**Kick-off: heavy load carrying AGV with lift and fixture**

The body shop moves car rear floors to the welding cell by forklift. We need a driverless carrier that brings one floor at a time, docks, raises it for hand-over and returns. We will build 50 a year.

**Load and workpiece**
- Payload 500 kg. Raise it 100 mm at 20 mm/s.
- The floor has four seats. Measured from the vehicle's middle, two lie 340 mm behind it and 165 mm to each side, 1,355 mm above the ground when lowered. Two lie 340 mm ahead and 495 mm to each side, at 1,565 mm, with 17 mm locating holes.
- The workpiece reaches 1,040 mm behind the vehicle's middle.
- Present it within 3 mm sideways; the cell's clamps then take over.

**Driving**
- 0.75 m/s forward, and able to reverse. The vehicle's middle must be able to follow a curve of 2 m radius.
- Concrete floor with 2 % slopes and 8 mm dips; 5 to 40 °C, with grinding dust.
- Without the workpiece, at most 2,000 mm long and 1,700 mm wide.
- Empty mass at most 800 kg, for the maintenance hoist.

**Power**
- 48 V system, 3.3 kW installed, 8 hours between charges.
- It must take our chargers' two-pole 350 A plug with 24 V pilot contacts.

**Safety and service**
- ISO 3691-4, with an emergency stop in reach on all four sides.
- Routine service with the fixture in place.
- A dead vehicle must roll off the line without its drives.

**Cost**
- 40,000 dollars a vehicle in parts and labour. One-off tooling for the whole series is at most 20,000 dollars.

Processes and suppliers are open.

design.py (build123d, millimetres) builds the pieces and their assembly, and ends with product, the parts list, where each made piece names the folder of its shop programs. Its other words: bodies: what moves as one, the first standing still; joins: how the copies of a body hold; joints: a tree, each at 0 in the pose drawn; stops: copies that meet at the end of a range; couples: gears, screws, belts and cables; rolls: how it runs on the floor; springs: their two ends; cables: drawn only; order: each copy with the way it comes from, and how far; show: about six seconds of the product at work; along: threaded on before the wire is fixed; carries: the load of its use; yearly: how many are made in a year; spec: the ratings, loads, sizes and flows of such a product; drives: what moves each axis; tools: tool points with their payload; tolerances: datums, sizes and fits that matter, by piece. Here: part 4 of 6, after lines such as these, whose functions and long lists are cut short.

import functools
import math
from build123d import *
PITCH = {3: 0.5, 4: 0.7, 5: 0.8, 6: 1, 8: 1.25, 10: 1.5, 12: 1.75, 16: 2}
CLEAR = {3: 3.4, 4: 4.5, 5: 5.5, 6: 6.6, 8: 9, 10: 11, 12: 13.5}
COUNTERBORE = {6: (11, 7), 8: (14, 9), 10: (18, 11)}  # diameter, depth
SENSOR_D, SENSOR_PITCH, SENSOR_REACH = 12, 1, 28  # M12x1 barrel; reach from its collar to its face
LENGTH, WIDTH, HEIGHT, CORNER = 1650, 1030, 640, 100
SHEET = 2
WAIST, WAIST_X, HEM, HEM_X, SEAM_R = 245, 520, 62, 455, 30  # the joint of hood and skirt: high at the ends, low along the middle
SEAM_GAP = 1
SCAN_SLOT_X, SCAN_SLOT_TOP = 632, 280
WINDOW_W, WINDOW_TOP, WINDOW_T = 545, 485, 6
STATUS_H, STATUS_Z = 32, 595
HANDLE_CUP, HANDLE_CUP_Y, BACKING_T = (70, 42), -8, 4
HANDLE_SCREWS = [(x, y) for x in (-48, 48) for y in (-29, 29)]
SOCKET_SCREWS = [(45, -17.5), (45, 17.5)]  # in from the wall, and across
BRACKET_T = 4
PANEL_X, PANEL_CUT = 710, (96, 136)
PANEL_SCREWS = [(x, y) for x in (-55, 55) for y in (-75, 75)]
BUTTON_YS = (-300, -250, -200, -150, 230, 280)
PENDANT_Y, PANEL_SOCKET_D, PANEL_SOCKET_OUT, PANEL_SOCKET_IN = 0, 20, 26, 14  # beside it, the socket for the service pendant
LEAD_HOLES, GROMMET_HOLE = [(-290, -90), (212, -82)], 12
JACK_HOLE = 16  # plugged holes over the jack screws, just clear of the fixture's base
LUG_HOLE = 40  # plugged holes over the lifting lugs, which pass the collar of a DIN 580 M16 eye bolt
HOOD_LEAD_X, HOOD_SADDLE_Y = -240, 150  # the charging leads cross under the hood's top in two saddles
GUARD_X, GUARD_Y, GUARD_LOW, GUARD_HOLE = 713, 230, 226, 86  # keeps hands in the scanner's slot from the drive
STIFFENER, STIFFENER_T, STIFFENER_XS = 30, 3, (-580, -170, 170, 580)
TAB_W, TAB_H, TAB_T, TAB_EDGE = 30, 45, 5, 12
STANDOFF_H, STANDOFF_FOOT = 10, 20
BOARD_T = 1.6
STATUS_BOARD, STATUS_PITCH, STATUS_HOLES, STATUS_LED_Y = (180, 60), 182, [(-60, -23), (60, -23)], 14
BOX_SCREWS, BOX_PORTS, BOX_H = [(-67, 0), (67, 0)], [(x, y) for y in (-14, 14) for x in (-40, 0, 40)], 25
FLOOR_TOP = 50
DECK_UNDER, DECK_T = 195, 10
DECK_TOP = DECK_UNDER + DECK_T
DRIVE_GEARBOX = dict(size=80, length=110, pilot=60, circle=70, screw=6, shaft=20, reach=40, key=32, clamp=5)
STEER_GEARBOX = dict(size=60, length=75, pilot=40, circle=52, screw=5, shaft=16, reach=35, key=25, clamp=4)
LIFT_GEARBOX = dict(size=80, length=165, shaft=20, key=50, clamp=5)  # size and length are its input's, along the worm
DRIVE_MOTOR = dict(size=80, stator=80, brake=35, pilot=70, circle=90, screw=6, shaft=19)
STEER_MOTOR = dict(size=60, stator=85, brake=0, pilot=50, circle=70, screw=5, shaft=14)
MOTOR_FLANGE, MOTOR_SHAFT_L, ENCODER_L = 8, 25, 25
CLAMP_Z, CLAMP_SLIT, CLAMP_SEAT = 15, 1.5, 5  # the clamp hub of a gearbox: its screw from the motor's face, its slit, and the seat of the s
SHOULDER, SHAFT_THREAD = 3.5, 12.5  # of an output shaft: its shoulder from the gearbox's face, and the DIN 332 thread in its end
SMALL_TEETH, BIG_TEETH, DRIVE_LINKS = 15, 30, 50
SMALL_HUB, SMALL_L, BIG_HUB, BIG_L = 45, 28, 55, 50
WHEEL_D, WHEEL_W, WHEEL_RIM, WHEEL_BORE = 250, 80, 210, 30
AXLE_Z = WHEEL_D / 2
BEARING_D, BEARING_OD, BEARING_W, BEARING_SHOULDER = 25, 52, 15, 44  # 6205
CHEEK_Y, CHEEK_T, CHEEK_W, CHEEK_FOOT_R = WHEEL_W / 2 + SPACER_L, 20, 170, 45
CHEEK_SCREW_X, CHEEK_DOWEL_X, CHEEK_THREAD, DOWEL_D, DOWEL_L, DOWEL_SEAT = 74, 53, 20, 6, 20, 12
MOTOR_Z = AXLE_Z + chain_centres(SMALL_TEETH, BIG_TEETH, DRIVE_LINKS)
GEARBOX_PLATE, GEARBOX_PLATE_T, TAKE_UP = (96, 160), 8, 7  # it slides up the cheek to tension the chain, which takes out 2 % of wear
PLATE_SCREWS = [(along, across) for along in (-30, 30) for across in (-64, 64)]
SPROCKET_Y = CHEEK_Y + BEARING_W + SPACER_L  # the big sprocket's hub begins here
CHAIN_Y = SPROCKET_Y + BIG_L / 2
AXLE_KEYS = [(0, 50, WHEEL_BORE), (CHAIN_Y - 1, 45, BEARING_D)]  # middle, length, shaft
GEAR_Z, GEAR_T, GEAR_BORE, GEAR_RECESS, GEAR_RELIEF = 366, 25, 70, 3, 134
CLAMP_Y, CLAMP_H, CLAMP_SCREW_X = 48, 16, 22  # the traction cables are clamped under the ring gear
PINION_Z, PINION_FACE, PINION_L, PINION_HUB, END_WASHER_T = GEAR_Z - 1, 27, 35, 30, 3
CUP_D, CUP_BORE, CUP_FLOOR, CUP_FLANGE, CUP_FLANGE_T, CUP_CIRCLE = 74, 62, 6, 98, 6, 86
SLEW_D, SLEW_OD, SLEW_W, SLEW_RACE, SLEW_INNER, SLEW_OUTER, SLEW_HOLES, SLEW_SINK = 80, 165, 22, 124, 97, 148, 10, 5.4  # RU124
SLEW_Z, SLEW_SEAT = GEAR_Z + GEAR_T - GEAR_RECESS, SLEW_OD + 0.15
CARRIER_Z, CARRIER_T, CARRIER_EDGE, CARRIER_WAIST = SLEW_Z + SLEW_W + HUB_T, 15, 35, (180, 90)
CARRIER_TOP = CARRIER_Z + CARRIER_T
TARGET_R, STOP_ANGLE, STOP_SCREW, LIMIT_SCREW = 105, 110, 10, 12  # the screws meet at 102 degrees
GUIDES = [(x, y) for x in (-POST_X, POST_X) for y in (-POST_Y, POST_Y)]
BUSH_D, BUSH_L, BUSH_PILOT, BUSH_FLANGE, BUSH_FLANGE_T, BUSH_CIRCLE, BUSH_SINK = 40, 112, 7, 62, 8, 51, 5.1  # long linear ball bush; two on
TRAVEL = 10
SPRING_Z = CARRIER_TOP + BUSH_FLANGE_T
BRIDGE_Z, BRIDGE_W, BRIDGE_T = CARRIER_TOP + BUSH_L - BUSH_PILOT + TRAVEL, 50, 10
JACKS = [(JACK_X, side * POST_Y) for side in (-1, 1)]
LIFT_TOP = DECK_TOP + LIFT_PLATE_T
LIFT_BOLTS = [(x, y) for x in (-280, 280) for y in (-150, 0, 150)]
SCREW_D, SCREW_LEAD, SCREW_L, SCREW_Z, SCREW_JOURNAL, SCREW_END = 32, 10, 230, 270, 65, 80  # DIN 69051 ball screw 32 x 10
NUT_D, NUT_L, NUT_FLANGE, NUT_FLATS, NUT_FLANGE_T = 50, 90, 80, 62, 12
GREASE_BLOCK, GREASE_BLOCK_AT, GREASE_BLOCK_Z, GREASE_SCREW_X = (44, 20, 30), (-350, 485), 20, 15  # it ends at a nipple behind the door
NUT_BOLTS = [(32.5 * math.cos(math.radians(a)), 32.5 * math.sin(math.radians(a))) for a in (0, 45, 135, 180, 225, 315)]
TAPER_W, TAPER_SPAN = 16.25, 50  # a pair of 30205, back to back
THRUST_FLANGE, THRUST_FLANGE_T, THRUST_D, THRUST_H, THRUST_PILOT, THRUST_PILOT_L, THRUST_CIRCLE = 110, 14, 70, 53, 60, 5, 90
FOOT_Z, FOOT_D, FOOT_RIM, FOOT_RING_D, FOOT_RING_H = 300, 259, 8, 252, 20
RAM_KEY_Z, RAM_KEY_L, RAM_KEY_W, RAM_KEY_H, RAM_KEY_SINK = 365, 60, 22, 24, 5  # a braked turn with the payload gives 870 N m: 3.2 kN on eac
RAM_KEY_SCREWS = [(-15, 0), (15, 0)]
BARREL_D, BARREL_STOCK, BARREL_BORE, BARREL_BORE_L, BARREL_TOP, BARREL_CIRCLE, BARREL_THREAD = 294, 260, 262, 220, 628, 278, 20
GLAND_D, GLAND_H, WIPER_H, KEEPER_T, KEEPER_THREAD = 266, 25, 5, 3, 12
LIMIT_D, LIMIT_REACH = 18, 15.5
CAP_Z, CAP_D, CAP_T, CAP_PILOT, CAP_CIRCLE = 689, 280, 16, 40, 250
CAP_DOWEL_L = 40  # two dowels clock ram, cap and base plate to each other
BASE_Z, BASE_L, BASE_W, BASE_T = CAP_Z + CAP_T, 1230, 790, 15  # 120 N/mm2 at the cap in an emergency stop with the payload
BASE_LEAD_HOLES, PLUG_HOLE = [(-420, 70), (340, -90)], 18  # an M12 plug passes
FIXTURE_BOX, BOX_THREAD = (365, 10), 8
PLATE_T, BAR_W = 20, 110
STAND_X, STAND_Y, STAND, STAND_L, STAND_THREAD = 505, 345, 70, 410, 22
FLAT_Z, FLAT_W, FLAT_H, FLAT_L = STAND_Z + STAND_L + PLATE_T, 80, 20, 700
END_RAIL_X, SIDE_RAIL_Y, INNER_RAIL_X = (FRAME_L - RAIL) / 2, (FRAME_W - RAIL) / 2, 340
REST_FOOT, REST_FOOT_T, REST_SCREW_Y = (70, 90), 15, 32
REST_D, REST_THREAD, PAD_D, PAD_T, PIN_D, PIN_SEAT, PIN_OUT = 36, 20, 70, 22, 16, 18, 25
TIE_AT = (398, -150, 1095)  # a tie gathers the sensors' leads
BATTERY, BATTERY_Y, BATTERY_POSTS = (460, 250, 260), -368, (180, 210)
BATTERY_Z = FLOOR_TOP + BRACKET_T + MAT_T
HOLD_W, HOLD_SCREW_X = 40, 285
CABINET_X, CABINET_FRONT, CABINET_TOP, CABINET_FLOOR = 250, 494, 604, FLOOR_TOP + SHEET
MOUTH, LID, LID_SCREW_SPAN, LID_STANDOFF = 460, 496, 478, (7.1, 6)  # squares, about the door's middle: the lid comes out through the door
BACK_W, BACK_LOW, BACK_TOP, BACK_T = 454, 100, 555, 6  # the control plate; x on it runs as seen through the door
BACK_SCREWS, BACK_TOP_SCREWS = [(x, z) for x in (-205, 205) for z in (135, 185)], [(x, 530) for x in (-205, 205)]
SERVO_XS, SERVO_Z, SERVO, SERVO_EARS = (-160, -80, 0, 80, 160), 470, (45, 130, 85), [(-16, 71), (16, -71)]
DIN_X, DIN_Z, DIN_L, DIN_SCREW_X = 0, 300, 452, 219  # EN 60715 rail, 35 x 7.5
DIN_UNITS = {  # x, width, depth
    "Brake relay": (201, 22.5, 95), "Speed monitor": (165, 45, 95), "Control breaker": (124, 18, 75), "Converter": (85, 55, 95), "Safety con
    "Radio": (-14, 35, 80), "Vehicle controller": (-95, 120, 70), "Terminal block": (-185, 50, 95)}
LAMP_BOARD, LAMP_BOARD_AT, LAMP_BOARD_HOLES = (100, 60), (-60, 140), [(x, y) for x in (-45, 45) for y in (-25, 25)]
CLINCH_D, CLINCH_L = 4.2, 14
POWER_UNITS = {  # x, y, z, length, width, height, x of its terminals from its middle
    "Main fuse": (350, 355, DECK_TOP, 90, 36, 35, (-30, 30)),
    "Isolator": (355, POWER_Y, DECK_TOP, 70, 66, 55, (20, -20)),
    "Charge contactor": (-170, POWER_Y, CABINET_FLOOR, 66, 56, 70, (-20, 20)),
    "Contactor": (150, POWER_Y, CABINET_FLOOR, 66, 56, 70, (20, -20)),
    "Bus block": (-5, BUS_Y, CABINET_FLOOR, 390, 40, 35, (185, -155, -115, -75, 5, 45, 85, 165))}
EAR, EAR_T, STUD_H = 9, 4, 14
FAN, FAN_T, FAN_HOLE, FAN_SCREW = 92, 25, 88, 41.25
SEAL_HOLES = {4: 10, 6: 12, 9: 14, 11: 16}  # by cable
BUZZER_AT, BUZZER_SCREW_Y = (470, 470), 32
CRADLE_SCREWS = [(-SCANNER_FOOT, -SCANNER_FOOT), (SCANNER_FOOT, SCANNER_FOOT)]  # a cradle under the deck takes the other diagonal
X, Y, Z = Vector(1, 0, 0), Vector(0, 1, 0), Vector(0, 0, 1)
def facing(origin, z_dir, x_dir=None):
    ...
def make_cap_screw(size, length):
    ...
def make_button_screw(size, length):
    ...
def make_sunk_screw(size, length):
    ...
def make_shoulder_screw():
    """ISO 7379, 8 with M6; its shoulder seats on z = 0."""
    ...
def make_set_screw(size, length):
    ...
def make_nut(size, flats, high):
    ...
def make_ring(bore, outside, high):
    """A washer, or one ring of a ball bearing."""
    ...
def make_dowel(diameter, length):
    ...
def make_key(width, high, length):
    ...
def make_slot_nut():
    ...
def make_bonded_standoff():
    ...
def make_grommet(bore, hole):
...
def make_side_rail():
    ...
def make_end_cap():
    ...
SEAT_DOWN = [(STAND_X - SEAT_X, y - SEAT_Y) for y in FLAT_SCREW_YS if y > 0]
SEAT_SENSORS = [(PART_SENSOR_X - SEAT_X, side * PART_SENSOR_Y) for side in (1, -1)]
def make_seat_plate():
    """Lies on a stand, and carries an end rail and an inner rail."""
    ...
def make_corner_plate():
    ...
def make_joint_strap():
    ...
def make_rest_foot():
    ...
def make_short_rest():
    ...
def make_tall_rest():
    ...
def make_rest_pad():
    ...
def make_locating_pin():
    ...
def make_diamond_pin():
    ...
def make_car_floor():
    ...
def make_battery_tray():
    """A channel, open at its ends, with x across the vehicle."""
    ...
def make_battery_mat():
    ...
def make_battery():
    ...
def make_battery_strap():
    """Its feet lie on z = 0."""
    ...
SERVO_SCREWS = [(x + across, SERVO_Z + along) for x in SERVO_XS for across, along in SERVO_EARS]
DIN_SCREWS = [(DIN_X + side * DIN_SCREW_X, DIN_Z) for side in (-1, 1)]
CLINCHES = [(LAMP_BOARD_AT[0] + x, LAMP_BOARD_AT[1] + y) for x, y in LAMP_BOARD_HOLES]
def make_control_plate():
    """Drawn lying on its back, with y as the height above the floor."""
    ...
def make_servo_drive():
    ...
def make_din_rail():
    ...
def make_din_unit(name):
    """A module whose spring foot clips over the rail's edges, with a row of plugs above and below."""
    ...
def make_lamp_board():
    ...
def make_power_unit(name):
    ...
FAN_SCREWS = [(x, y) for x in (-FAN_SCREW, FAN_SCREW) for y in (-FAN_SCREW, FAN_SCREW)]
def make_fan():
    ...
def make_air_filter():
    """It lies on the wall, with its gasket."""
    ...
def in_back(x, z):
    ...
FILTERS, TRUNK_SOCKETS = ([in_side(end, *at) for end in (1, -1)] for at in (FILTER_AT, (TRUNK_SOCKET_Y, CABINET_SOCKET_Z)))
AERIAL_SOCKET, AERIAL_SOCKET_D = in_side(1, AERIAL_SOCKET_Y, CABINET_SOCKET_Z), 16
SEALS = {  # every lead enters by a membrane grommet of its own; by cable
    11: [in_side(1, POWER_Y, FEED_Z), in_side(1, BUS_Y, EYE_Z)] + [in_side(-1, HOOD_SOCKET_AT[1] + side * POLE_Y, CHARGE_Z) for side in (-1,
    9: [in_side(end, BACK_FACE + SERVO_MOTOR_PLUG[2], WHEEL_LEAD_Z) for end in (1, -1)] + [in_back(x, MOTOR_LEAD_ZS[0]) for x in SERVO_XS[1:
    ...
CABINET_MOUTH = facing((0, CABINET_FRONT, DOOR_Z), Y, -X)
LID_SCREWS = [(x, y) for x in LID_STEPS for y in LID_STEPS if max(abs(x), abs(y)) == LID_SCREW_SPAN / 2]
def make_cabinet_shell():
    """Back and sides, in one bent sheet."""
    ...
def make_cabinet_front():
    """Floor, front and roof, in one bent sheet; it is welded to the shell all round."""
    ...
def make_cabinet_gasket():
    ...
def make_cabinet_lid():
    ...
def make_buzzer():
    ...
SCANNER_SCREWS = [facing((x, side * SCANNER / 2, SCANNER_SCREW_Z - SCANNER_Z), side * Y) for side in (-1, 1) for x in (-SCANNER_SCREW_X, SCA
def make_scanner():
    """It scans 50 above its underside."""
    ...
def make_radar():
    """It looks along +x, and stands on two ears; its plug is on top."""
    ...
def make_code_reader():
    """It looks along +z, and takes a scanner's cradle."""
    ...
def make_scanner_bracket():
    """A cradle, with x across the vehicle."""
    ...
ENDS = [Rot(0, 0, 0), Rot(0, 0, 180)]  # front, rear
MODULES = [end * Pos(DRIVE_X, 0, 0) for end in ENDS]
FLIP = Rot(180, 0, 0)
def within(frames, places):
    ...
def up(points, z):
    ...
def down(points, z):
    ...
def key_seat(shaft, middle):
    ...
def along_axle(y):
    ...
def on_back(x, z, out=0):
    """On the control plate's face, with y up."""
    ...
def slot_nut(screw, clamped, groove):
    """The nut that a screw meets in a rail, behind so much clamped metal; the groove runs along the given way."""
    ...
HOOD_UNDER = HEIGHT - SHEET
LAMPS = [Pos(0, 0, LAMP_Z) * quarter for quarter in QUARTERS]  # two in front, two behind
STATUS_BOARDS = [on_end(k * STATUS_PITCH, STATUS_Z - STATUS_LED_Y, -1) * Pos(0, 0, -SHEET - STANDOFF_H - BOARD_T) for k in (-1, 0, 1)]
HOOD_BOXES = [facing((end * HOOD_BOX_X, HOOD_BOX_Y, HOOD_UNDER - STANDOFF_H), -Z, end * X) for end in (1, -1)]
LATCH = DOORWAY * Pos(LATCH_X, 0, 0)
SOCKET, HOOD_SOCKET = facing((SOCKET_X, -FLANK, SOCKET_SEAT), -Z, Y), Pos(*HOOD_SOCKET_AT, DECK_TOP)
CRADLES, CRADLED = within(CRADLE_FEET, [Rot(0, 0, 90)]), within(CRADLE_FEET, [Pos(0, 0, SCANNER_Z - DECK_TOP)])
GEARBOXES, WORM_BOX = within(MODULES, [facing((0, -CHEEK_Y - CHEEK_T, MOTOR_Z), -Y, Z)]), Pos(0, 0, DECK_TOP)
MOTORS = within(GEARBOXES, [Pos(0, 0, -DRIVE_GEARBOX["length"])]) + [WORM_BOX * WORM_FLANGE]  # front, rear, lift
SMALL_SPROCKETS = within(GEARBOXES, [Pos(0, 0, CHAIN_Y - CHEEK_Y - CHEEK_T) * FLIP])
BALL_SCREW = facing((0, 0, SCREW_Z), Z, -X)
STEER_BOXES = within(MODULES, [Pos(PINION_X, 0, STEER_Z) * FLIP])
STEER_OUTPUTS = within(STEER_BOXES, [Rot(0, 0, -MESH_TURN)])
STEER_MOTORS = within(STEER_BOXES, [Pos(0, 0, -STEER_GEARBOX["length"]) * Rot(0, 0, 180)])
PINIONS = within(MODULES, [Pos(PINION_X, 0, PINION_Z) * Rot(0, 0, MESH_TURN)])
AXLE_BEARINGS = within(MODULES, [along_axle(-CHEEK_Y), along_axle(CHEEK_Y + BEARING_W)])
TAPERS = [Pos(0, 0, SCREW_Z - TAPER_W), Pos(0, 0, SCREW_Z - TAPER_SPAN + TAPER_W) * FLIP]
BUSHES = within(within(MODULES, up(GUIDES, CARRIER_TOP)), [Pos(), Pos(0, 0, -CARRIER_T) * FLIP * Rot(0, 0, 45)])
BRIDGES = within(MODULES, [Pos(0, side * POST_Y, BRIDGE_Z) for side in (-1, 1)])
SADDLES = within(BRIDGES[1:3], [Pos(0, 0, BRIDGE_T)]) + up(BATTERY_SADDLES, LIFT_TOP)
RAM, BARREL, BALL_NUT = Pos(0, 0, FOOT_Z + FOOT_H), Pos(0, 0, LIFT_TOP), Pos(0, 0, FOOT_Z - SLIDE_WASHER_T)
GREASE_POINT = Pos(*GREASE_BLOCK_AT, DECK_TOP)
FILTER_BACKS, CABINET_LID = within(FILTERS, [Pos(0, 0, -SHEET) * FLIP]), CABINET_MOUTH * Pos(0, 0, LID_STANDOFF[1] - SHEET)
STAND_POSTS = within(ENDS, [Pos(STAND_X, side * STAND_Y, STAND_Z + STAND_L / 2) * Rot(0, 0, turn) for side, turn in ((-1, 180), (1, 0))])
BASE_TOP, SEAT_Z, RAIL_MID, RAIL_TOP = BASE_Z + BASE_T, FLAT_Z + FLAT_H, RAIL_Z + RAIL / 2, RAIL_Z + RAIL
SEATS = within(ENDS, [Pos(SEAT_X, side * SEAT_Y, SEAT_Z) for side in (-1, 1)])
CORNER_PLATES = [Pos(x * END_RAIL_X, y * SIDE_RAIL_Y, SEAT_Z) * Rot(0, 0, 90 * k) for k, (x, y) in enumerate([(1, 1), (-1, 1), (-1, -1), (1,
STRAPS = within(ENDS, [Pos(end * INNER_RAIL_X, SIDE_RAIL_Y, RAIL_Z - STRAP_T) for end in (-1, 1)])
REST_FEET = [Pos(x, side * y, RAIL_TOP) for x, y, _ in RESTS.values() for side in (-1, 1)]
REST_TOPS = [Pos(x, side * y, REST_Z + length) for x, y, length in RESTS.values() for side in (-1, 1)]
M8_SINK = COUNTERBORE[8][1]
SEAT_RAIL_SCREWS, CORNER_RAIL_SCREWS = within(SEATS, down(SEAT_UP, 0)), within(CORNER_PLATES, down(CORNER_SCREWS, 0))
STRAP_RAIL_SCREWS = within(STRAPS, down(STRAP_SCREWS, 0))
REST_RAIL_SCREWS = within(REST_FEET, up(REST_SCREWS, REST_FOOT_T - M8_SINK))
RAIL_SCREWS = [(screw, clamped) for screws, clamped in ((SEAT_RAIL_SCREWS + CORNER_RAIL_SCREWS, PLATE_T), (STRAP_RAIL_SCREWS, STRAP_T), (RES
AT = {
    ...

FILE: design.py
    "Steering clamp screw": within(STEER_BOXES, [clamp_screw(STEER_GEARBOX, STEER_MOTOR)]),
    "Drive motor screw": within(MOTORS, down(bolt_circle(DRIVE_MOTOR), -MOTOR_FLANGE)),
    "Gearbox plate": GEARBOXES, "Drive gearbox screw": within(GEARBOXES, up(bolt_circle(DRIVE_GEARBOX), GEARBOX_PLATE_T)),
    "Gearbox plate washer": within(GEARBOXES, up(PLATE_SCREWS, GEARBOX_PLATE_T)), "Gearbox plate screw": within(GEARBOXES, up(PLATE_SCREWS, GEARBOX_PLATE_T + 1.6)),
    "Small sprocket": SMALL_SPROCKETS,
    "Small sprocket key": within(GEARBOXES, [key_seat(DRIVE_GEARBOX["shaft"], key_middle(DRIVE_GEARBOX))]),
    "Sprocket set screw": within(SMALL_SPROCKETS, [facing((0, DRIVE_GEARBOX["shaft"] / 2 + 12, SMALL_L / 2), Y)]),
    "Steering gearbox": STEER_BOXES, "Steering gearbox output": STEER_OUTPUTS, "Steering gearbox input": STEER_BOXES,
    "Steering motor": STEER_MOTORS, "Steering motor rotor": STEER_MOTORS, "Steering motor encoder": STEER_MOTORS,
    "Steering motor screw": within(STEER_MOTORS, down(bolt_circle(STEER_MOTOR), -MOTOR_FLANGE)),

    "Gearbox cup": within(STEER_BOXES, [FLIP]), "Steering gearbox screw": within(STEER_BOXES, up(bolt_circle(STEER_GEARBOX), CUP_FLOOR)),
    "Gearbox cup screw": within(MODULES, up(CARRIER_CUP_SCREWS, CARRIER_TOP + CUP_FLANGE_T)),
    # drive modules
    "Axle": within(MODULES, [along_axle(0)]), "Wheel centre": within(MODULES, [along_axle(0)]), "Wheel tyre": within(MODULES, [along_axle(0)]),
    "Wheel key": within(MODULES, [along_axle(0) * key_seat(AXLE_KEYS[0][2], AXLE_KEYS[0][0])]),
    "Big sprocket key": within(MODULES, [along_axle(0) * key_seat(AXLE_KEYS[1][2], AXLE_KEYS[1][0])]),
    "Axle spacer": within(MODULES, [along_axle(-WHEEL_W / 2), along_axle(-SPROCKET_Y) * FLIP]),
    "Axle bearing inner ring": AXLE_BEARINGS, "Axle bearing outer ring": AXLE_BEARINGS,
    "Big sprocket": within(MODULES, [along_axle(-CHAIN_Y) * FLIP]),
    "Axle washer": within(MODULES, [along_axle(-SPROCKET_Y - BIG_L)]),
    "Axle screw": within(MODULES, [along_axle(-SPROCKET_Y - BIG_L - 2.5)]),
    "Drive chain": within(MODULES, [facing((0, -CHAIN_Y, MOTOR_Z), -Y, -Z)]),
    "Chain cheek": within(MODULES, [facing((0, -CHEEK_Y - CHEEK_T, AXLE_Z), Y, -X)]),
    "Motor cheek": within(MODULES, [facing((0, CHEEK_Y + CHEEK_T, AXLE_Z), -Y, X)]),
    "Cheek dowel": within(MODULES, up(GEAR_DOWELS, GEAR_Z - DOWEL_L / 2)),
    "Ring gear": within(MODULES, [Pos(0, 0, GEAR_Z)]),
    "Cable clamp": within(MODULES, [Pos(0, 0, GEAR_Z)]), "Cable clamp screw": within(MODULES, down(CLAMP_SCREWS, GEAR_Z - CLAMP_H)),
    "Cheek screw": within(MODULES, up(GEAR_SCREWS, SLEW_Z - COUNTERBORE[10][1])),
    "Steering stop screw": within(MODULES, [Pos(TARGET_R, 0, GEAR_Z + GEAR_T)]),
    "Slewing outer ring": within(MODULES, [Pos(0, 0, SLEW_Z)]), "Slewing inner ring": within(MODULES, [Pos(0, 0, SLEW_Z)]),
    "Outer ring screw": within(MODULES, up(SLEW_OUTER_SCREWS, SLEW_Z + SLEW_W - SLEW_SINK)),
    "Slewing hub": within(MODULES, [Pos(0, 0, SLEW_Z + SLEW_W)]),
    "Carrier": within(MODULES, [Pos(0, 0, CARRIER_Z)]),
    "Inner ring screw": within(MODULES, up(SLEW_INNER_SCREWS, CARRIER_TOP)),
    "Steering limit screw": within(MODULES, up(STOP_PINS, CARRIER_TOP)),
    "Home sensor": within(MODULES, [Pos(TARGET_R, 0, CARRIER_TOP)]),
    "Pinion": PINIONS,
    "Pinion key": within(STEER_OUTPUTS, [key_seat(STEER_GEARBOX["shaft"], key_middle(STEER_GEARBOX))]),
    "Pinion washer": within(PINIONS, [Pos(0, 0, END_WASHER_T) * FLIP]), "Pinion screw": within(PINIONS, [FLIP]),
    "Guide bush": BUSHES, "Guide bush screw": within(BUSHES, up(BUSH_SCREWS, BUSH_FLANGE_T - BUSH_SINK)),
    "Guide post": within(MODULES, up(GUIDES, POST_Z)),
    "Guide post screw": within(MODULES, down(GUIDES, DECK_UNDER)),
    "Spring": within(MODULES, up(GUIDES, SPRING_Z)),
    "Bridge": BRIDGES,
    "Bridge screw": within(MODULES, up(GUIDES, BRIDGE_Z + BRIDGE_T)),
    "Jack screw": within(MODULES, up(JACKS, BRIDGE_Z + BRIDGE_T + TRAVEL)),
    "Cable saddle": SADDLES, "Saddle screw": within(SADDLES, up(SADDLE_SCREWS, 4)),
    # lift
    "Lift plate": [Pos(0, 0, DECK_TOP)], "Lift bolt": up(LIFT_BOLTS, LIFT_TOP),
    "Thrust housing": [Pos(0, 0, LIFT_TOP)], "Thrust housing screw": up(THRUST_SCREWS, LIFT_TOP + THRUST_FLANGE_T),
    "Taper bearing cup": TAPERS, "Taper bearing cone": TAPERS,
    "Ball screw": [BALL_SCREW], "Ball nut": [BALL_NUT], "Slide washer": [BALL_NUT],
    "Ball nut washer": within([BALL_NUT], down(NUT_BOLTS, -NUT_FLANGE_T)), "Ball nut screw": down(NUT_BOLTS, FOOT_Z),
    "Grease block": [GREASE_POINT], "Grease block screw": within([GREASE_POINT], up(GREASE_SCREWS, GREASE_BLOCK[2])),
    "Grease nipple": [GREASE_POINT * GREASE_MOUTHS[0]], "Grease elbow": [BALL_NUT * GREASE_SEAT, GREASE_POINT * GREASE_MOUTHS[1]],
    "Lock nut": [Pos(0, 0, SCREW_Z - TAPER_SPAN) * FLIP],
    "Ball screw key": [BALL_SCREW * key_seat(LIFT_GEARBOX["shaft"], SCREW_KEY_Z)],
    "Ram key": within([RAM], RAM_KEYS), "Ram key screw": within(within([RAM], RAM_KEYS), up(RAM_KEY_SCREWS, RAM_KEY_H - COUNTERBORE[6][1])),
    "Ram foot": [Pos(0, 0, FOOT_Z)], "Foot ring": [Pos(0, 0, FOOT_Z + FOOT_RIM)], "Ram": [RAM], "Ram foot screw": down(RAM_SCREWS, FOOT_Z),
    "Barrel": [BARREL], "Barrel dowel": up(BARREL_DOWELS, LIFT_TOP - DOWEL_L / 2), "Barrel screw": down(BARREL_SCREWS, DECK_TOP),
    "Gland ring": [Pos(0, 0, BARREL_TOP - GLAND_H)], "Wiper": [Pos(0, 0, BARREL_TOP - WIPER_H)], "Gland keeper": [Pos(0, 0, BARREL_TOP)], "Keeper screw": up(KEEPER_SCREWS, BARREL_TOP + KEEPER_T),
    "Limit sensor": within([BARREL], LIMIT_PORTS),
    "Ram cap": [Pos(0, 0, CAP_Z)], "Ram cap screw": up(RAM_SCREWS, BASE_Z), "Cap dowel": up(CAP_DOWELS, CAP_Z - DOWEL_SEAT),
    # electrics
    "Battery tray": [facing((0, BATTERY_Y, FLOOR_TOP), Z, Y)], "Tray screw": up(FLOOR_THREADS[6], FLOOR_TOP + BRACKET_T),
    "Battery mat": [Pos(0, BATTERY_Y, FLOOR_TOP + BRACKET_T)], "Battery": [Pos(0, BATTERY_Y, BATTERY_Z)],
    "Battery strap": [Pos(0, BATTERY_Y, DECK_TOP)], "Battery strap screw": up([(side * HOLD_SCREW_X, BATTERY_Y) for side in (-1, 1)], DECK_TOP + BRACKET_T),
    "Cabinet shell": [Pos()], "Cabinet front": [Pos()], "Cabinet gasket": [CABINET_MOUTH], "Cabinet lid": [CABINET_LID],
    "Lid standoff": within([CABINET_MOUTH], up(LID_SCREWS, -SHEET)), "Lid screw": within([CABINET_LID], up(LID_SCREWS, SHEET)),
    "Battery lead seal": SEALS[11], "Motor lead seal": SEALS[9], "Data lead seal": SEALS[6], "Signal lead seal": SEALS[4],
    "Panel socket": TRUNK_SOCKETS + [PENDANT], "Panel socket nut": within(TRUNK_SOCKETS + [PENDANT], [Pos(0, 0, -SHEET) * FLIP]), "Aerial socket": [AERIAL_SOCKET],
    "Control plate": [on_back(0, 0, -BACK_T)], "Control plate screw": [on_back(x, z) for x, z in BACK_SCREWS], "Cabinet screw": [in_back(x, z) for x, z in BACK_TOP_SCREWS],
    "Servo drive": [on_back(x, SERVO_Z) for x in SERVO_XS], "Servo drive screw": [on_back(x, z, 3) for x, z in SERVO_SCREWS],
    "Mounting rail": [on_back(DIN_X, DIN_Z)], "Mounting rail screw": [on_back(x, z, 1) for x, z in DIN_SCREWS],
    **{name: [on_back(x, DIN_Z)] for name, (x, _, _) in DIN_UNITS.items()},
    "Board standoff": [on_back(x, z, -BACK_T) for x, z in CLINCHES],
    "Lamp board": [on_back(*LAMP_BOARD_AT, CLINCH_L - BACK_T)],
    "Lamp board screw": [on_back(x, z, CLINCH_L - BACK_T + BOARD_T) for x, z in CLINCHES],
    **{name: [Pos(x, y, z)] for name, (x, y, z, *_) in POWER_UNITS.items()},
    "Power unit screw": up(ears(*CABINET_UNITS), CABINET_FLOOR + EAR_T) + up(ears(*DECK_UNITS), DECK_TOP + EAR_T),
    "Hood socket": [HOOD_SOCKET], "Hood socket screw": within([HOOD_SOCKET], up(SOCKET_SCREWS, 33)),
    "Air filter": FILTERS, "Fan": FILTER_BACKS[:1], "Fan screw": within(FILTER_BACKS[:1], up(FAN_SCREWS, FAN_T)), "Filter screw": within(FILTER_BACKS[1:], up(FAN_SCREWS, 0)),
    "Buzzer": [Pos(*BUZZER_AT, DECK_TOP)], "Buzzer screw": up(DECK_THREADS[4], DECK_TOP + EAR_T),
    "Scanner bracket": CRADLES, "Scanner bracket screw": within(CRADLES, up(CRADLE_SCREWS, BRACKET_T)),
    "Scanner": CRADLED[:2], "Code reader": CRADLED[2:], "Scanner screw": within(within(CRADLED, SCANNER_SCREWS), [Pos(0, 0, BRACKET_T)]),
    "Radar": RADARS, "Radar screw": up(RADAR_SCREWS, DECK_TOP + EAR_T),
    # hood
    "Hood top": [Pos(0, 0, HOOD_UNDER)], "Hood near wall": [Pos()], "Hood far wall": [Pos()],
    "Hood stiffener": [facing((x, 0, HOOD_UNDER), math.copysign(1, x) * Y, math.copysign(1, x) * X) for x in STIFFENER_XS],
    "Hood screw": HOOD_SCREWS,
    "Service door": [DOORWAY * Pos(0, 0, -SHEET)], "Door tab": within(within([DOORWAY], DOOR_STOPS), [Pos(0, 0, -SHEET - TAB_T)]),
    "Door hinge leaf": DOOR_HINGES, "Door hinge pin": within(DOOR_HINGES, [Rot(0, 180, 0)]),
    "Hatch": within(HATCHWAYS, [Pos(0, 0, -SHEET)]), "Hatch screw": within(HATCHWAYS, HATCH_SCREWS), "Hatch tab": within(within(HATCHWAYS, HATCH_SCREWS), [Pos(0, 0, -SHEET - TAB_T)]),
    "Latch housing": [LATCH], "Latch wing": [LATCH], "Latch nut": [LATCH * Pos(0, 0, -SHEET) * FLIP], "Latch cam": [LATCH], "Latch screw": [LATCH * CAM_SCREW],
    "Blanking plug": up(JACK_HOLES, HEIGHT), "Lug plug": up(LUGS, HEIGHT), "Hood saddle": down([(HOOD_LEAD_X, side * HOOD_SADDLE_Y) for side in (-1, 1)], HOOD_UNDER),
    "Slot roof": [Pos(0, 0, SCAN_SLOT_TOP)], "Slot wall": [facing((0, 0, GUARD_LOW + GUARD_H / 2), X, Y)],
    "Rear window": [on_end(0, WAIST + SEAM_GAP + REAR_WINDOW_H / 2, -1) * Pos(0, 0, -SHEET - WINDOW_T)],
    "Status lens": [on_end(0, STATUS_Z, -1) * Pos(0, 0, -LAMP_FRONT)],
    "Status board": STATUS_BOARDS, "Status board screw": within(STATUS_BOARDS, down(STATUS_HOLES, 0)),
    "Bonded standoff": within(STATUS_BOARDS, down(STATUS_HOLES, BOARD_T + STANDOFF_H)) + within(HOOD_BOXES, up(BOX_SCREWS, -STANDOFF_H)),
    "Front lamp lens": LAMPS[:2], "Rear lamp lens": LAMPS[2:], "Lamp housing": LAMPS,
    "LED strip": LAMPS,
    "Handle": HANDLES, "Handle backing": within(HANDLES, [Pos(0, 0, -SHEET - BACKING_T)]), "Handle screw": within(HANDLES, up(HANDLE_SCREWS, 2.5)),
    "Socket bracket": [SOCKET], "Charging socket": [SOCKET], "Socket screw": within([SOCKET], up(SOCKET_SCREWS, 33)), "Socket nut": within([SOCKET], down(SOCKET_SCREWS, -BRACKET_T)),
    "Touch panel": [Pos(PANEL_X, 0, HEIGHT)], "Touch panel screw": down([(PANEL_X + x, y) for x, y in PANEL_SCREWS], HOOD_UNDER),
    "Push button": [Pos(PANEL_X, y, HEIGHT) for y in BUTTON_YS], "Push button nut": down([(PANEL_X, y) for y in BUTTON_YS], HOOD_UNDER),
    "Stop button": STOPS, "Stop button head": STOPS, "Stop contacts": STOPS,
    "Key switch": [KEY_SWITCH], "Key switch key": [KEY_SWITCH], "Key switch contacts": [KEY_SWITCH],
    "Aerial": [AERIAL], "Aerial nut": within([AERIAL, AERIAL_SOCKET], [Pos(0, 0, -SHEET) * FLIP]),
    "Grommet": up(LEAD_HOLES, HEIGHT),
    "Junction box": HOOD_BOXES + [Pos(*FIXTURE_BOX, BASE_TOP)],
    "Junction box screw": within(HOOD_BOXES + [Pos(*FIXTURE_BOX, BASE_TOP)], up(BOX_SCREWS, BOX_H)),
    # fixture
    "Base plate": [Pos(0, 0, BASE_Z)], "Base plate screw": up(CAP_SCREWS, BASE_TOP), "Split bush": up(BASE_LEAD_HOLES, BASE_TOP),
    "Foot bar": within(ENDS, [Pos(STAND_X, 0, BASE_TOP)]), "Stand foot screw": down(STAND_SCREWS, BASE_Z),
    "Stand post": STAND_POSTS, "Slot cover": within(STAND_POSTS, [Rot(0, 0, 90 * k) * Pos(side * STAND / 4, STAND / 2) for k in range(4) for side in (-1, 1)]),
    "Head bar": within(ENDS, [Pos(STAND_X, 0, FLAT_Z - PLATE_T)]), "Stand head screw": up(STAND_SCREWS, FLAT_Z),
    "Flat profile": within(ENDS, [facing((STAND_X, 0, FLAT_Z + FLAT_H / 2), -Y, X)]),
    "Flat end cap": within(ENDS, [facing((STAND_X, side * FLAT_L / 2, FLAT_Z + FLAT_H / 2), side * Y, X) for side in (-1, 1)]),
    "Seat plate": SEATS, "Seat plate screw": within(SEATS, up(SEAT_DOWN, PLATE_T)),
    "End rail": within(ENDS, [facing((END_RAIL_X, 0, RAIL_MID), -Y, X)]),
    "Inner rail": within(ENDS, [facing((INNER_RAIL_X, 0, RAIL_MID), -Y, X)]),
    "Side rail": within(ENDS, [facing((0, -SIDE_RAIL_Y, RAIL_MID), X, Y)]),
    "End cap": within(ENDS, [facing((END_RAIL_X, side * END_RAIL_L / 2, RAIL_MID), side * Y, X) for side in (-1, 1)]),
    "Corner plate": CORNER_PLATES, "Joint strap": STRAPS,
    "Rail screw": SEAT_RAIL_SCREWS + CORNER_RAIL_SCREWS, "Strap screw": STRAP_RAIL_SCREWS, "Rest foot screw": REST_RAIL_SCREWS,
    "Slot nut": [slot_nut(screw, clamped, X if abs(abs(screw.position.Y) - SIDE_RAIL_Y) < 1 else Y) for screw, clamped in RAIL_SCREWS],
    "Part sensor": within(SEATS[:1], down(SEAT_SENSORS, 0)), "Cable tie": [Pos(*TIE_AT)],
    "Rest foot": REST_FEET, "Rest post screw": within(REST_FEET, [Pos(0, 0, M8_SINK) * FLIP]),
    "Short rest": within(REST_FEET[:2], [Pos(0, 0, REST_FOOT_T)]), "Tall rest": within(REST_FEET[2:], [Pos(0, 0, REST_FOOT_T)]),
    "Rest pad": REST_TOPS, "Rest dowel": within(REST_TOPS[:2], [Pos(0, 0, -PIN_SEAT - 1)]), "Locating pin": REST_TOPS[2:3], "Diamond pin": REST_TOPS[3:],
    "Car floor": [Pos()],
}


def copies(name, piece):
    return [place * piece for place in AT[name]]


if __name__ == "__main__":
    assembly = Compound(children=[
        *copies("Floor plate", make_floor_plate()),  # Floor plate
        *copies("Long web", make_long_web()),  # Long web
        *copies("Cross web", make_cross_web()),  # Cross web
        *copies("End plate", make_end_plate()),  # End plate
        *copies("Wheel guard", make_wheel_guard()),  # Wheel guard
        *copies("Deck", make_deck()),  # Deck
        *copies("Front skirt", make_front_skirt()),  # Front skirt
        *copies("Skirt", make_skirt()),  # Skirt
        *copies("Hood tab", make_hood_tab()),  # Hood tab
        *copies("Lifting post", make_lifting_post()),  # Lifting post
        *copies("Lifting lug", make_lifting_lug()),  # Lifting lug
        *copies("Castor plate", make_castor_plate()),  # Castor plate
        *copies("Castor fork", make_castor_fork()),  # Castor fork
        *copies("Castor wheel", make_castor_wheel()),  # Castor wheel
        *copies("Castor bolt", make_cap_screw(10, 30)),  # Castor bolt
        *copies("Castor nut", make_nut(10, 16, 8.4)),  # Castor nut
        *copies("Bumper channel", make_bumper_channel()),  # Bumper channel
        *copies("Safety edge", make_safety_edge()),  # Safety edge
        *copies("Bumper screw", make_button_screw(5, 12)),  # Bumper screw
        *copies("Lead bush", make_lead_bush()),  # Lead bush
        *copies("Drive gearbox", make_gearbox_case(DRIVE_GEARBOX, DRIVE_MOTOR)),  # Drive gearbox
        *copies("Drive gearbox output", make_gearbox_output(DRIVE_GEARBOX)),  # Drive gearbox output
        *copies("Drive gearbox input", make_gearbox_input(DRIVE_GEARBOX, DRIVE_MOTOR)),  # Drive gearbox input
        *copies("Lift gearbox", make_worm_case()),  # Lift gearbox
        *copies("Lift gearbox output", make_worm_wheel()),  # Lift gearbox output
        *copies("Lift gearbox input", make_gearbox_input(LIFT_GEARBOX, DRIVE_MOTOR)),  # Lift gearbox input
        *copies("Lift gearbox screw", make_cap_screw(8, 100)),  # Lift gearbox screw
        *copies("Drive motor", make_motor_stator(DRIVE_MOTOR)),  # Drive motor
        *copies("Drive motor rotor", make_motor_rotor(DRIVE_MOTOR)),  # Drive motor rotor
        *copies("Drive motor brake", make_motor_brake(DRIVE_MOTOR)),  # Drive motor brake
        *copies("Drive motor encoder", make_motor_encoder(DRIVE_MOTOR)),  # Drive motor encoder
        *copies("Steering gearbox", make_gearbox_case(STEER_GEARBOX, STEER_MOTOR)),  # Steering gearbox
        *copies("Steering gearbox output", make_gearbox_output(STEER_GEARBOX)),  # Steering gearbox output
        *copies("Steering gearbox input", make_gearbox_input(STEER_GEARBOX, STEER_MOTOR)),  # Steering gearbox input
        *copies("Steering motor", make_motor_stator(STEER_MOTOR)),  # Steering motor
        *copies("Steering motor rotor", make_motor_rotor(STEER_MOTOR)),  # Steering motor rotor
        *copies("Steering motor encoder", make_motor_encoder(STEER_MOTOR)),  # Steering motor encoder
        *copies("Drive clamp screw", make_cap_screw(5, 16)),  # Drive clamp screw
        *copies("Steering clamp screw", make_cap_screw(4, 12)),  # Steering clamp screw
        *copies("Drive motor screw", make_cap_screw(6, 20)),  # Drive motor screw
        *copies("Drive gearbox screw", make_cap_screw(6, 20)),  # Drive gearbox screw
        *copies("Gearbox plate", make_gearbox_plate()),  # Gearbox plate
        *copies("Gearbox plate washer", make_ring(8.4, 16, 1.6)),  # Gearbox plate washer
        *copies("Gearbox plate screw", make_cap_screw(8, 25)),  # Gearbox plate screw
        *copies("Steering motor screw", make_cap_screw(5, 20)),  # Steering motor screw
        *copies("Steering gearbox screw", make_button_screw(5, 16)),  # Steering gearbox screw
        *copies("Gearbox cup", make_gearbox_cup()),  # Gearbox cup
        *copies("Gearbox cup screw", make_cap_screw(5, 16)),  # Gearbox cup screw

        *copies("Small sprocket", make_sprocket(SMALL_TEETH, SMALL_HUB, SMALL_L, DRIVE_GEARBOX["shaft"], True)),  # Small sprocket
        *copies("Small sprocket key", make_key(6, 6, DRIVE_GEARBOX["key"])),  # Small sprocket key
        *copies("Sprocket set screw", make_set_screw(6, 12)),  # Sprocket set screw
        *copies("Axle", make_axle()),  # Axle
        *copies("Wheel centre", make_wheel_centre()),  # Wheel centre
        *copies("Wheel tyre", make_wheel_tyre()),  # Wheel tyre
        *copies("Wheel key", make_key(8, 7, 50)),  # Wheel key
        *copies("Big sprocket key", make_key(8, 7, AXLE_KEYS[1][1])),  # Big sprocket key
        *copies("Axle spacer", make_axle_spacer()),  # Axle spacer
        *copies("Axle bearing inner ring", make_ring(BEARING_D, 33.6, BEARING_W)),  # Axle bearing inner ring
        *copies("Axle bearing outer ring", make_ring(34.2, BEARING_OD, BEARING_W)),  # Axle bearing outer ring
        *copies("Big sprocket", make_sprocket(BIG_TEETH, BIG_HUB, BIG_L, BEARING_D, False)),  # Big sprocket
        *copies("Axle washer", make_ring(10.5, 30, 2.5)),  # Axle washer
        *copies("Axle screw", make_cap_screw(10, 20)),  # Axle screw
        *copies("Drive chain", make_chain(SMALL_TEETH, BIG_TEETH, DRIVE_LINKS)),  # Drive chain
        *copies("Chain cheek", make_chain_cheek()),  # Chain cheek
        *copies("Motor cheek", make_motor_cheek()),  # Motor cheek
        *copies("Cheek dowel", make_dowel(DOWEL_D, DOWEL_L)),  # Cheek dowel
        *copies("Ring gear", make_ring_gear()),  # Ring gear
        *copies("Cable clamp", make_cable_clamp()),  # Cable clamp
        *copies("Cable clamp screw", make_cap_screw(5, 25)),  # Cable clamp screw
        *copies("Cheek screw", make_cap_screw(10, 25)),  # Cheek screw
        *copies("Steering stop screw", make_cap_screw(10, 20)),  # Steering stop screw
        *copies("Slewing outer ring", make_slew_outer_ring()),  # Slewing outer ring
        *copies("Slewing inner ring", make_slew_inner_ring()),  # Slewing inner ring
        *copies("Outer ring screw", make_cap_screw(5, 25)),  # Outer ring screw
        *copies("Slewing hub", make_slew_hub()),  # Slewing hub
        *copies("Carrier", make_carrier()),  # Carrier
        *copies("Inner ring screw", make_cap_screw(5, 40)),  # Inner ring screw
        *copies("Steering limit screw", make_cap_screw(12, 35)),  # Steering limit screw
        *copies("Home sensor", make_sensor(SENSOR_D, SENSOR_REACH)),  # Home sensor
        *copies("Pinion", make_pinion()),  # Pinion
        *copies("Pinion key", make_key(5, 5, 25)),  # Pinion key
        *copies("Pinion washer", make_ring(CLEAR[5], 24, END_WASHER_T)),  # Pinion washer
        *copies("Pinion screw", make_button_screw(5, 12)),  # Pinion screw
        *copies("Guide bush", make_guide_bush()),  # Guide bush
        *copies("Guide bush screw", make_cap_screw(5, 12)),  # Guide bush screw
        *copies("Guide post", make_guide_post()),  # Guide post
        *copies("Guide post screw", make_cap_screw(12, 25)),  # Guide post screw
        *copies("Spring", make_spring()),  # Spring
        *copies("Bridge", make_bridge()),  # Bridge
        *copies("Bridge screw", make_cap_screw(10, 30)),  # Bridge screw
        *copies("Jack screw", make_cap_screw(12, 150)),  # Jack screw
        *copies("Cable saddle", make_cable_saddle()),  # Cable saddle
        *copies("Saddle screw", make_cap_screw(5, 12)),  # Saddle screw
        *copies("Lift plate", make_lift_plate()),  # Lift plate
        *copies("Lift bolt", make_cap_screw(10, 25)),  # Lift bolt
        *copies("Thrust housing", make_thrust_housing()),  # Thrust housing
        *copies("Thrust housing screw", make_cap_screw(8, 25)),  # Thrust housing screw
        *copies("Taper bearing cup", make_taper_cup()),  # Taper bearing cup
        *copies("Taper bearing cone", make_taper_cone()),  # Taper bearing cone
        *copies("Ball screw", make_ball_screw()),  # Ball screw
        *copies("Ball nut", make_ball_nut()),  # Ball nut
        *copies("Slide washer", make_slide_washer()),  # Slide washer
        *copies("Ball nut washer", make_ring(8.4, 16, 1.6)),  # Ball nut washer
        *copies("Grease block", make_grease_block()),  # Grease block
        *copies("Grease block screw", make_cap_screw(5, 40)),  # Grease block screw
        *copies("Grease elbow", make_grease_elbow()),  # Grease elbow
        *copies("Grease nipple", make_grease_nipple()),  # Grease nipple
        *copies("Ball nut screw", make_shoulder_screw()),  # Ball nut screw
        *copies("Lock nut", make_lock_nut()),  # Lock nut
        *copies("Ball screw key", make_key(6, 6, LIFT_GEARBOX["key"])),  # Ball screw key
        *copies("Ram key", make_ram_key()),  # Ram key
        *copies("Ram key screw", make_cap_screw(6, 25)),  # Ram key screw
        *copies("Ram foot", make_ram_foot()),  # Ram foot
        *copies("Foot ring", make_foot_ring()),  # Foot ring
        *copies("Ram", make_ram()),  # Ram
        *copies("Ram foot screw", make_cap_screw(6, 40)),  # Ram foot screw
        *copies("Barrel", make_barrel()),  # Barrel
        *copies("Barrel dowel", make_dowel(DOWEL_D, DOWEL_L)),  # Barrel dowel
        *copies("Barrel screw", make_cap_screw(8, 30)),  # Barrel screw
        *copies("Gland ring", make_gland_ring()),  # Gland ring
        *copies("Wiper", make_wiper()),  # Wiper
        *copies("Gland keeper", make_gland_keeper()),  # Gland keeper
        *copies("Keeper screw", make_button_screw(5, 12)),  # Keeper screw
        *copies("Limit sensor", make_sensor(LIMIT_D, LIMIT_REACH)),  # Limit sensor
        *copies("Ram cap", make_ram_cap()),  # Ram cap
        *copies("Ram cap screw", make_sunk_screw(6, 30)),  # Ram cap screw
        *copies("Cap dowel", make_dowel(DOWEL_D, CAP_DOWEL_L)),  # Cap dowel
        *copies("Battery tray", make_battery_tray()),  # Battery tray
        *copies("Tray screw", make_button_screw(6, 10)),  # Tray screw
        *copies("Battery mat", make_battery_mat()),  # Battery mat
        *copies("Battery", make_battery()),  # Battery
        *copies("Battery strap", make_battery_strap()),  # Battery strap
        *copies("Battery strap screw", make_cap_screw(8, 12)),  # Battery strap screw
        *copies("Cabinet shell", make_cabinet_shell()),  # Cabinet shell
        *copies("Cabinet front", make_cabinet_front()),  # Cabinet front
        *copies("Cabinet gasket", make_cabinet_gasket()),  # Cabinet gasket
        *copies("Cabinet lid", make_cabinet_lid()),  # Cabinet lid
        *copies("Lid standoff", make_ring(4, *LID_STANDOFF)),  # Lid standoff
        *copies("Lid screw", make_button_screw(4, 8)),  # Lid screw
        *copies("Battery lead seal", make_grommet(11, SEAL_HOLES[11])),  # Battery lead seal
        *copies("Motor lead seal", make_grommet(9, SEAL_HOLES[9])),  # Motor lead seal
        *copies("Data lead seal", make_grommet(6, SEAL_HOLES[6])),  # Data lead seal
        *copies("Signal lead seal", make_grommet(4, SEAL_HOLES[4])),  # Signal lead seal
        *copies("Panel socket", make_panel_socket(PANEL_SOCKET_D)),  # Panel socket
        *copies("Panel socket nut", make_nut(PANEL_SOCKET_D, 24, 3)),  # Panel socket nut
        *copies("Aerial socket", make_panel_socket(AERIAL_SOCKET_D)),  # Aerial socket
        *copies("Cabinet screw", make_button_screw(5, 8)),  # Cabinet screw
        *copies("Control plate", make_control_plate()),  # Control plate
        *copies("Control plate screw", make_cap_screw(6, 16)),  # Control plate screw
        *copies("Servo drive", make_servo_drive()),  # Servo drive
        *copies("Servo drive screw", make_cap_screw(4, 8)),  # Servo drive screw
        *copies("Mounting rail", make_din_rail()),  # Mounting rail
        *copies("Mounting rail screw", make_button_screw(4, 6)),  # Mounting rail screw
        *copies("Brake relay", make_din_unit("Brake relay")),  # Brake relay
        *copies("Speed monitor", make_din_unit("Speed monitor")),  # Speed monitor
        *copies("Control breaker", make_din_unit("Control breaker")),  # Control breaker
        *copies("Terminal block", make_din_unit("Terminal block")),  # Terminal block
        *copies("Converter", make_din_unit("Converter")),  # Converter
        *copies("Safety controller", make_din_unit("Safety controller")),  # Safety controller
        *copies("Radio", make_din_unit("Radio")),  # Radio
        *copies("Vehicle controller", make_din_unit("Vehicle controller")),  # Vehicle controller
        *copies("Board standoff", make_ring(3, CLINCH_D, CLINCH_L)),  # Board standoff
        *copies("Lamp board", make_lamp_board()),  # Lamp board
        *copies("Lamp board screw", make_cap_screw(3, 6)),  # Lamp board screw
        *copies("Main fuse", make_power_unit("Main fuse")),  # Main fuse
        *copies("Charge contactor", make_power_unit("Charge contactor")),  # Charge contactor
        *copies("Isolator", make_power_unit("Isolator")),  # Isolator
        *copies("Contactor", make_power_unit("Contactor")),  # Contactor
        *copies("Bus block", make_power_unit("Bus block")),  # Bus block
        *copies("Power unit screw", make_cap_screw(5, 12)),  # Power unit screw
        *copies("Hood socket", make_charging_socket()),  # Hood socket
        *copies("Hood socket screw", make_cap_screw(6, 40)),  # Hood socket screw
        *copies("Fan", make_fan()),  # Fan
        *copies("Fan screw", make_cap_screw(4, 35)),  # Fan screw
        *copies("Air filter", make_air_filter()),  # Air filter
        *copies("Filter screw", make_cap_screw(4, 10)),  # Filter screw
        *copies("Buzzer", make_buzzer()),  # Buzzer
        *copies("Buzzer screw", make_cap_screw(4, 12)),  # Buzzer screw
        *copies("Scanner bracket", make_scanner_bracket()),  # Scanner bracket
        *copies("Scanner bracket screw", make_button_screw(6, 12)),  # Scanner bracket screw
        *copies("Scanner", make_scanner()),  # Scanner
        *copies("Radar", make_radar()),  # Radar
        *copies("Radar screw", make_cap_screw(5, 12)),  # Radar screw
        *copies("Code reader", make_code_reader()),  # Code reader
        *copies("Scanner screw", make_button_screw(5, 10)),  # Scanner screw
        *copies("Hood top", make_hood_top()),  # Hood top
        *copies("Hood near wall", make_hood_near_wall()),  # Hood near wall
        *copies("Hood far wall", make_hood_far_wall()),  # Hood far wall
        *copies("Hood stiffener", make_hood_stiffener()),  # Hood stiffener
        *copies("Hood screw", make_button_screw(5, 8)),  # Hood screw
        *copies("Service door", make_service_door()),  # Service door
        *copies("Door tab", make_hood_tab()),  # Door tab
        *copies("Hatch", make_hatch()),  # Hatch
        *copies("Hatch tab", make_hood_tab()),  # Hatch tab
        *copies("Hatch screw", make_button_screw(5, 8)),  # Hatch screw
        *copies("Door hinge leaf", make_hinge_leaf(False)),  # Door hinge leaf
        *copies("Door hinge pin", make_hinge_leaf(True)),  # Door hinge pin
        *copies("Latch housing", make_latch_housing()),  # Latch housing
        *copies("Latch wing", make_latch_wing()),  # Latch wing
        *copies("Latch nut", make_nut(22, 27, 5)),  # Latch nut
        *copies("Latch cam", make_latch_cam()),  # Latch cam
        *copies("Latch screw", make_button_screw(6, 10)),  # Latch screw
        *copies("Blanking plug", make_blanking_plug(JACK_HOLE)),  # Blanking plug
        *copies("Lug plug", make_blanking_plug(LUG_HOLE)),  # Lug plug
        *copies("Hood saddle", make_hood_saddle()),  # Hood saddle
        *copies("Slot roof", make_slot_roof()),  # Slot roof
        *copies("Slot wall", make_slot_wall()),  # Slot wall
        *copies("Rear window", make_rear_window()),  # Rear window
        *copies("Status lens", make_status_lens()),  # Status lens
        *copies("Status board", make_status_board()),  # Status board
        *copies("Status board screw", make_cap_screw(3, 6)),  # Status board screw
        *copies("Bonded standoff", make_bonded_standoff()),  # Bonded standoff
        *copies("Front lamp lens", make_corner_lens()),  # Front lamp lens
        *copies("Rear lamp lens", make_corner_lens()),  # Rear lamp lens
        *copies("Lamp housing", make_lamp_housing()),  # Lamp housing
        *copies("LED strip", make_led_strip()),  # LED strip
        *copies("Handle", make_handle()),  # Handle
        *copies("Handle backing", make_handle_backing()),  # Handle backing
        *copies("Handle screw", make_button_screw(4, 10)),  # Handle screw
        *copies("Socket bracket", make_socket_bracket()),  # Socket bracket
        *copies("Charging socket", make_charging_socket()),  # Charging socket
        *copies("Socket screw", make_cap_screw(6, 45)),  # Socket screw
        *copies("Socket nut", make_nut(6, 10, 5.2)),  # Socket nut
        *copies("Touch panel", make_touch_panel()),  # Touch panel
        *copies("Touch panel screw", make_button_screw(4, 8)),  # Touch panel screw
        *copies("Push button", make_push_button()),  # Push button
        *copies("Push button nut", make_nut(22, 25, 3)),  # Push button nut
        *copies("Stop button", make_stop_body()),  # Stop button
        *copies("Stop button head", make_stop_head()),  # Stop button head
        *copies("Stop contacts", make_stop_contacts()),  # Stop contacts
        *copies("Key switch", make_stop_body()),  # Key switch
        *copies("Key switch key", make_switch_key()),  # Key switch key
        *copies("Key switch contacts", make_stop_contacts()),  # Key switch contacts
        *copies("Aerial", make_aerial()),  # Aerial
        *copies("Aerial nut", make_nut(16, 22, 3)),  # Aerial nut
        *copies("Grommet", make_grommet(8, GROMMET_HOLE)),  # Grommet
        *copies("Junction box", make_junction_box()),  # Junction box
        *copies("Junction box screw", make_cap_screw(3, 30)),  # Junction box screw
        *copies("Base plate", make_base_plate()),  # Base plate
        *copies("Base plate screw", make_cap_screw(8, 30)),  # Base plate screw
        *copies("Split bush", make_split_bush()),  # Split bush
        *copies("Foot bar", make_foot_bar()),  # Foot bar
        *copies("Stand foot screw", make_sunk_screw(8, 50)),  # Stand foot screw
        *copies("Stand post", make_stand_post()),  # Stand post
        *copies("Slot cover", make_slot_cover()),  # Slot cover
        *copies("Head bar", make_head_bar()),  # Head bar
        *copies("Stand head screw", make_sunk_screw(8, 40)),  # Stand head screw
        *copies("Flat profile", make_flat_profile()),  # Flat profile
        *copies("Flat end cap", make_flat_end_cap()),  # Flat end cap
        *copies("Seat plate", make_seat_plate()),  # Seat plate
        *copies("Seat plate screw", make_sunk_screw(8, 60)),  # Seat plate screw
        *copies("End rail", make_end_rail()),  # End rail
        *copies("Inner rail", make_inner_rail()),  # Inner rail
        *copies("Side rail", make_side_rail()),  # Side rail
        *copies("End cap", make_end_cap()),  # End cap
        *copies("Corner plate", make_corner_plate()),  # Corner plate
        *copies("Joint strap", make_joint_strap()),  # Joint strap
        *copies("Rail screw", make_sunk_screw(8, 30)),  # Rail screw
        *copies("Strap screw", make_cap_screw(8, 20)),  # Strap screw
        *copies("Rest foot screw", make_cap_screw(8, 16)),  # Rest foot screw
        *copies("Slot nut", make_slot_nut()),  # Slot nut
        *copies("Part sensor", make_sensor(SENSOR_D, SENSOR_REACH)),  # Part sensor
        *copies("Cable tie", make_cable_tie()),  # Cable tie
        *copies("Rest foot", make_rest_foot()),  # Rest foot
        *copies("Rest post screw", make_cap_screw(8, 20)),  # Rest post screw
        *copies("Short rest", make_short_rest()),  # Short rest
        *copies("Tall rest", make_tall_rest()),  # Tall rest
        *copies("Rest pad", make_rest_pad()),  # Rest pad
        *copies("Rest dowel", make_dowel(PIN_D, PIN_SEAT + PAD_T)),  # Rest dowel
        *copies("Locating pin", make_locating_pin()),  # Locating pin
        *copies("Diamond pin", make_diamond_pin()),  # Diamond pin
        *copies("Car floor", make_car_floor()),  # Car floor
    ])


# ======== Pieces
S235, DC01, C45, ACETAL, ACRYLIC = "mild steel S235", "steel DC01", "steel C45", "acetal (POM)", "acrylic"
ALUMINIUM, EXTRUSION, SHEET_ALLOY = "aluminium 6061-T6", "aluminium 6063-T6", "aluminium 5052-H32"
DARK, WHITE, ZINC, ALLOY, BRIGHT, BLACK = "#1c1d36 paint", "#ebebee paint", "zinc steel", "aluminium", "bright steel", "black plastic"
CASTOR = "heavy-duty swivel castor, top plate 140 x 110, 160 x 50 polyurethane, 600 kg"
DRIVE_REDUCER = "planetary gearbox 80 mm, 25:1, 110 N m, 176 N m peak, sealed, taper roller output bearings for 5.5 kN radial"
STEER_REDUCER = "planetary gearbox 60 mm, 50:1, 40 N m, 64 N m peak, sealed, taper roller output bearings for 3.2 kN radial"
LIFT_REDUCER = "worm gearbox size 50, 25:1, 70 N m, sealed, hollow shaft 20 with keyway, for an 80 mm servo flange"
DRIVE_SERVO = "servo motor 48 V 750 W, 2.4 N m, 3000 rpm, with 24 V spring brake 2.5 N m and safety encoder"
STEER_SERVO = "servo motor 48 V 400 W, 1.27 N m, 3000 rpm, with absolute safety encoder"
DRIVE_WHEEL = "polyurethane drive wheel 250 x 80, antistatic tread to EN 12527, cast iron centre, bore 30 with keyway, 1500 kg"  # it drains the vehicle's static charge to the floor
SLEWING, TAPER = "bolted crossed roller bearing 80 x 165 x 22, static 50.9 kN", "taper roller bearing 30205, 25 x 52 x 16.25"
LIFT_SCREW, WASHER = "ball screw and nut 32 x 10, thread 230 long, 47.1 kN", "large washer ISO 7093 M10, 10.5 x 30 x 2.5"
AXLE_BEARING = "sealed deep groove ball bearing 6205-2RS, 25 x 52 x 15"
STOP, KEY_SELECTOR = "emergency stop button 22 mm, 40 mm head, twist release", "key selector switch 22 mm, three positions, maintained"
DOOR_HINGE, DOOR_LATCH = "weld-on hinge 60 x 50, pin 5", "quarter-turn latch with lockable wing handle, M22 housing, sprung to stay where it is turned"
POWER_PLUG = "Anderson SBX350 two-pole connector with pilot contacts, 350 A"


def made(folder, material, finish):
    return {"folder": folder, "material": material, "finish": finish}


def bought(name, material, finish, grams, **more):
    return {"bought": name, "material": material, "finish": finish, "grams": grams, **more}


def point(frame, *xyz):
    return (frame * Pos(*xyz)).position


def thread(size, mouth, length, pitch=None, male=False):
    return {"male": male, "d": size, "pitch": pitch or PITCH[size], "from": mouth.position, "to": point(mouth, 0, 0, -length)}


def gearbox_threads(box, motor):
    return [thread(box["screw"], at, 13) for at in up(bolt_circle(box), 0)] + [thread(motor["screw"], at, 15) for at in down(bolt_circle(motor), -box["length"])]


def shaft_thread(box):
    return thread(box["screw"], Pos(0, 0, box["reach"]), SHAFT_THREAD)


def clamp_thread(box, motor):
    return thread(box["clamp"], clamp_screw(box, motor) * Pos(0, 0, -CLAMP_SEAT - CLAMP_SLIT / 2), box["size"] / 6)


PIECES = {
    "Floor plate": made("floor_plate", S235, DARK),
    "Long web": made("long_web", S235, DARK),
    "Cross web": made("cross_web", S235, DARK),
    "End plate": made("end_plate", S235, DARK),
    "Wheel guard": made("wheel_guard", DC01, DARK),
    "Deck": made("deck", S235, DARK),
    "Front skirt": made("front_skirt", S235, DARK),
    "Skirt": made("skirt", S235, DARK),
    "Hood tab": made("hood_tab", S235, DARK),
    "Lifting post": made("lifting_post", S235, DARK),
    "Lifting lug": made("lifting_lug", S235, DARK),
    "Castor plate": bought(CASTOR, "zinc steel", ZINC, 1000),
    "Castor fork": bought(CASTOR, "zinc steel", ZINC, 1350),
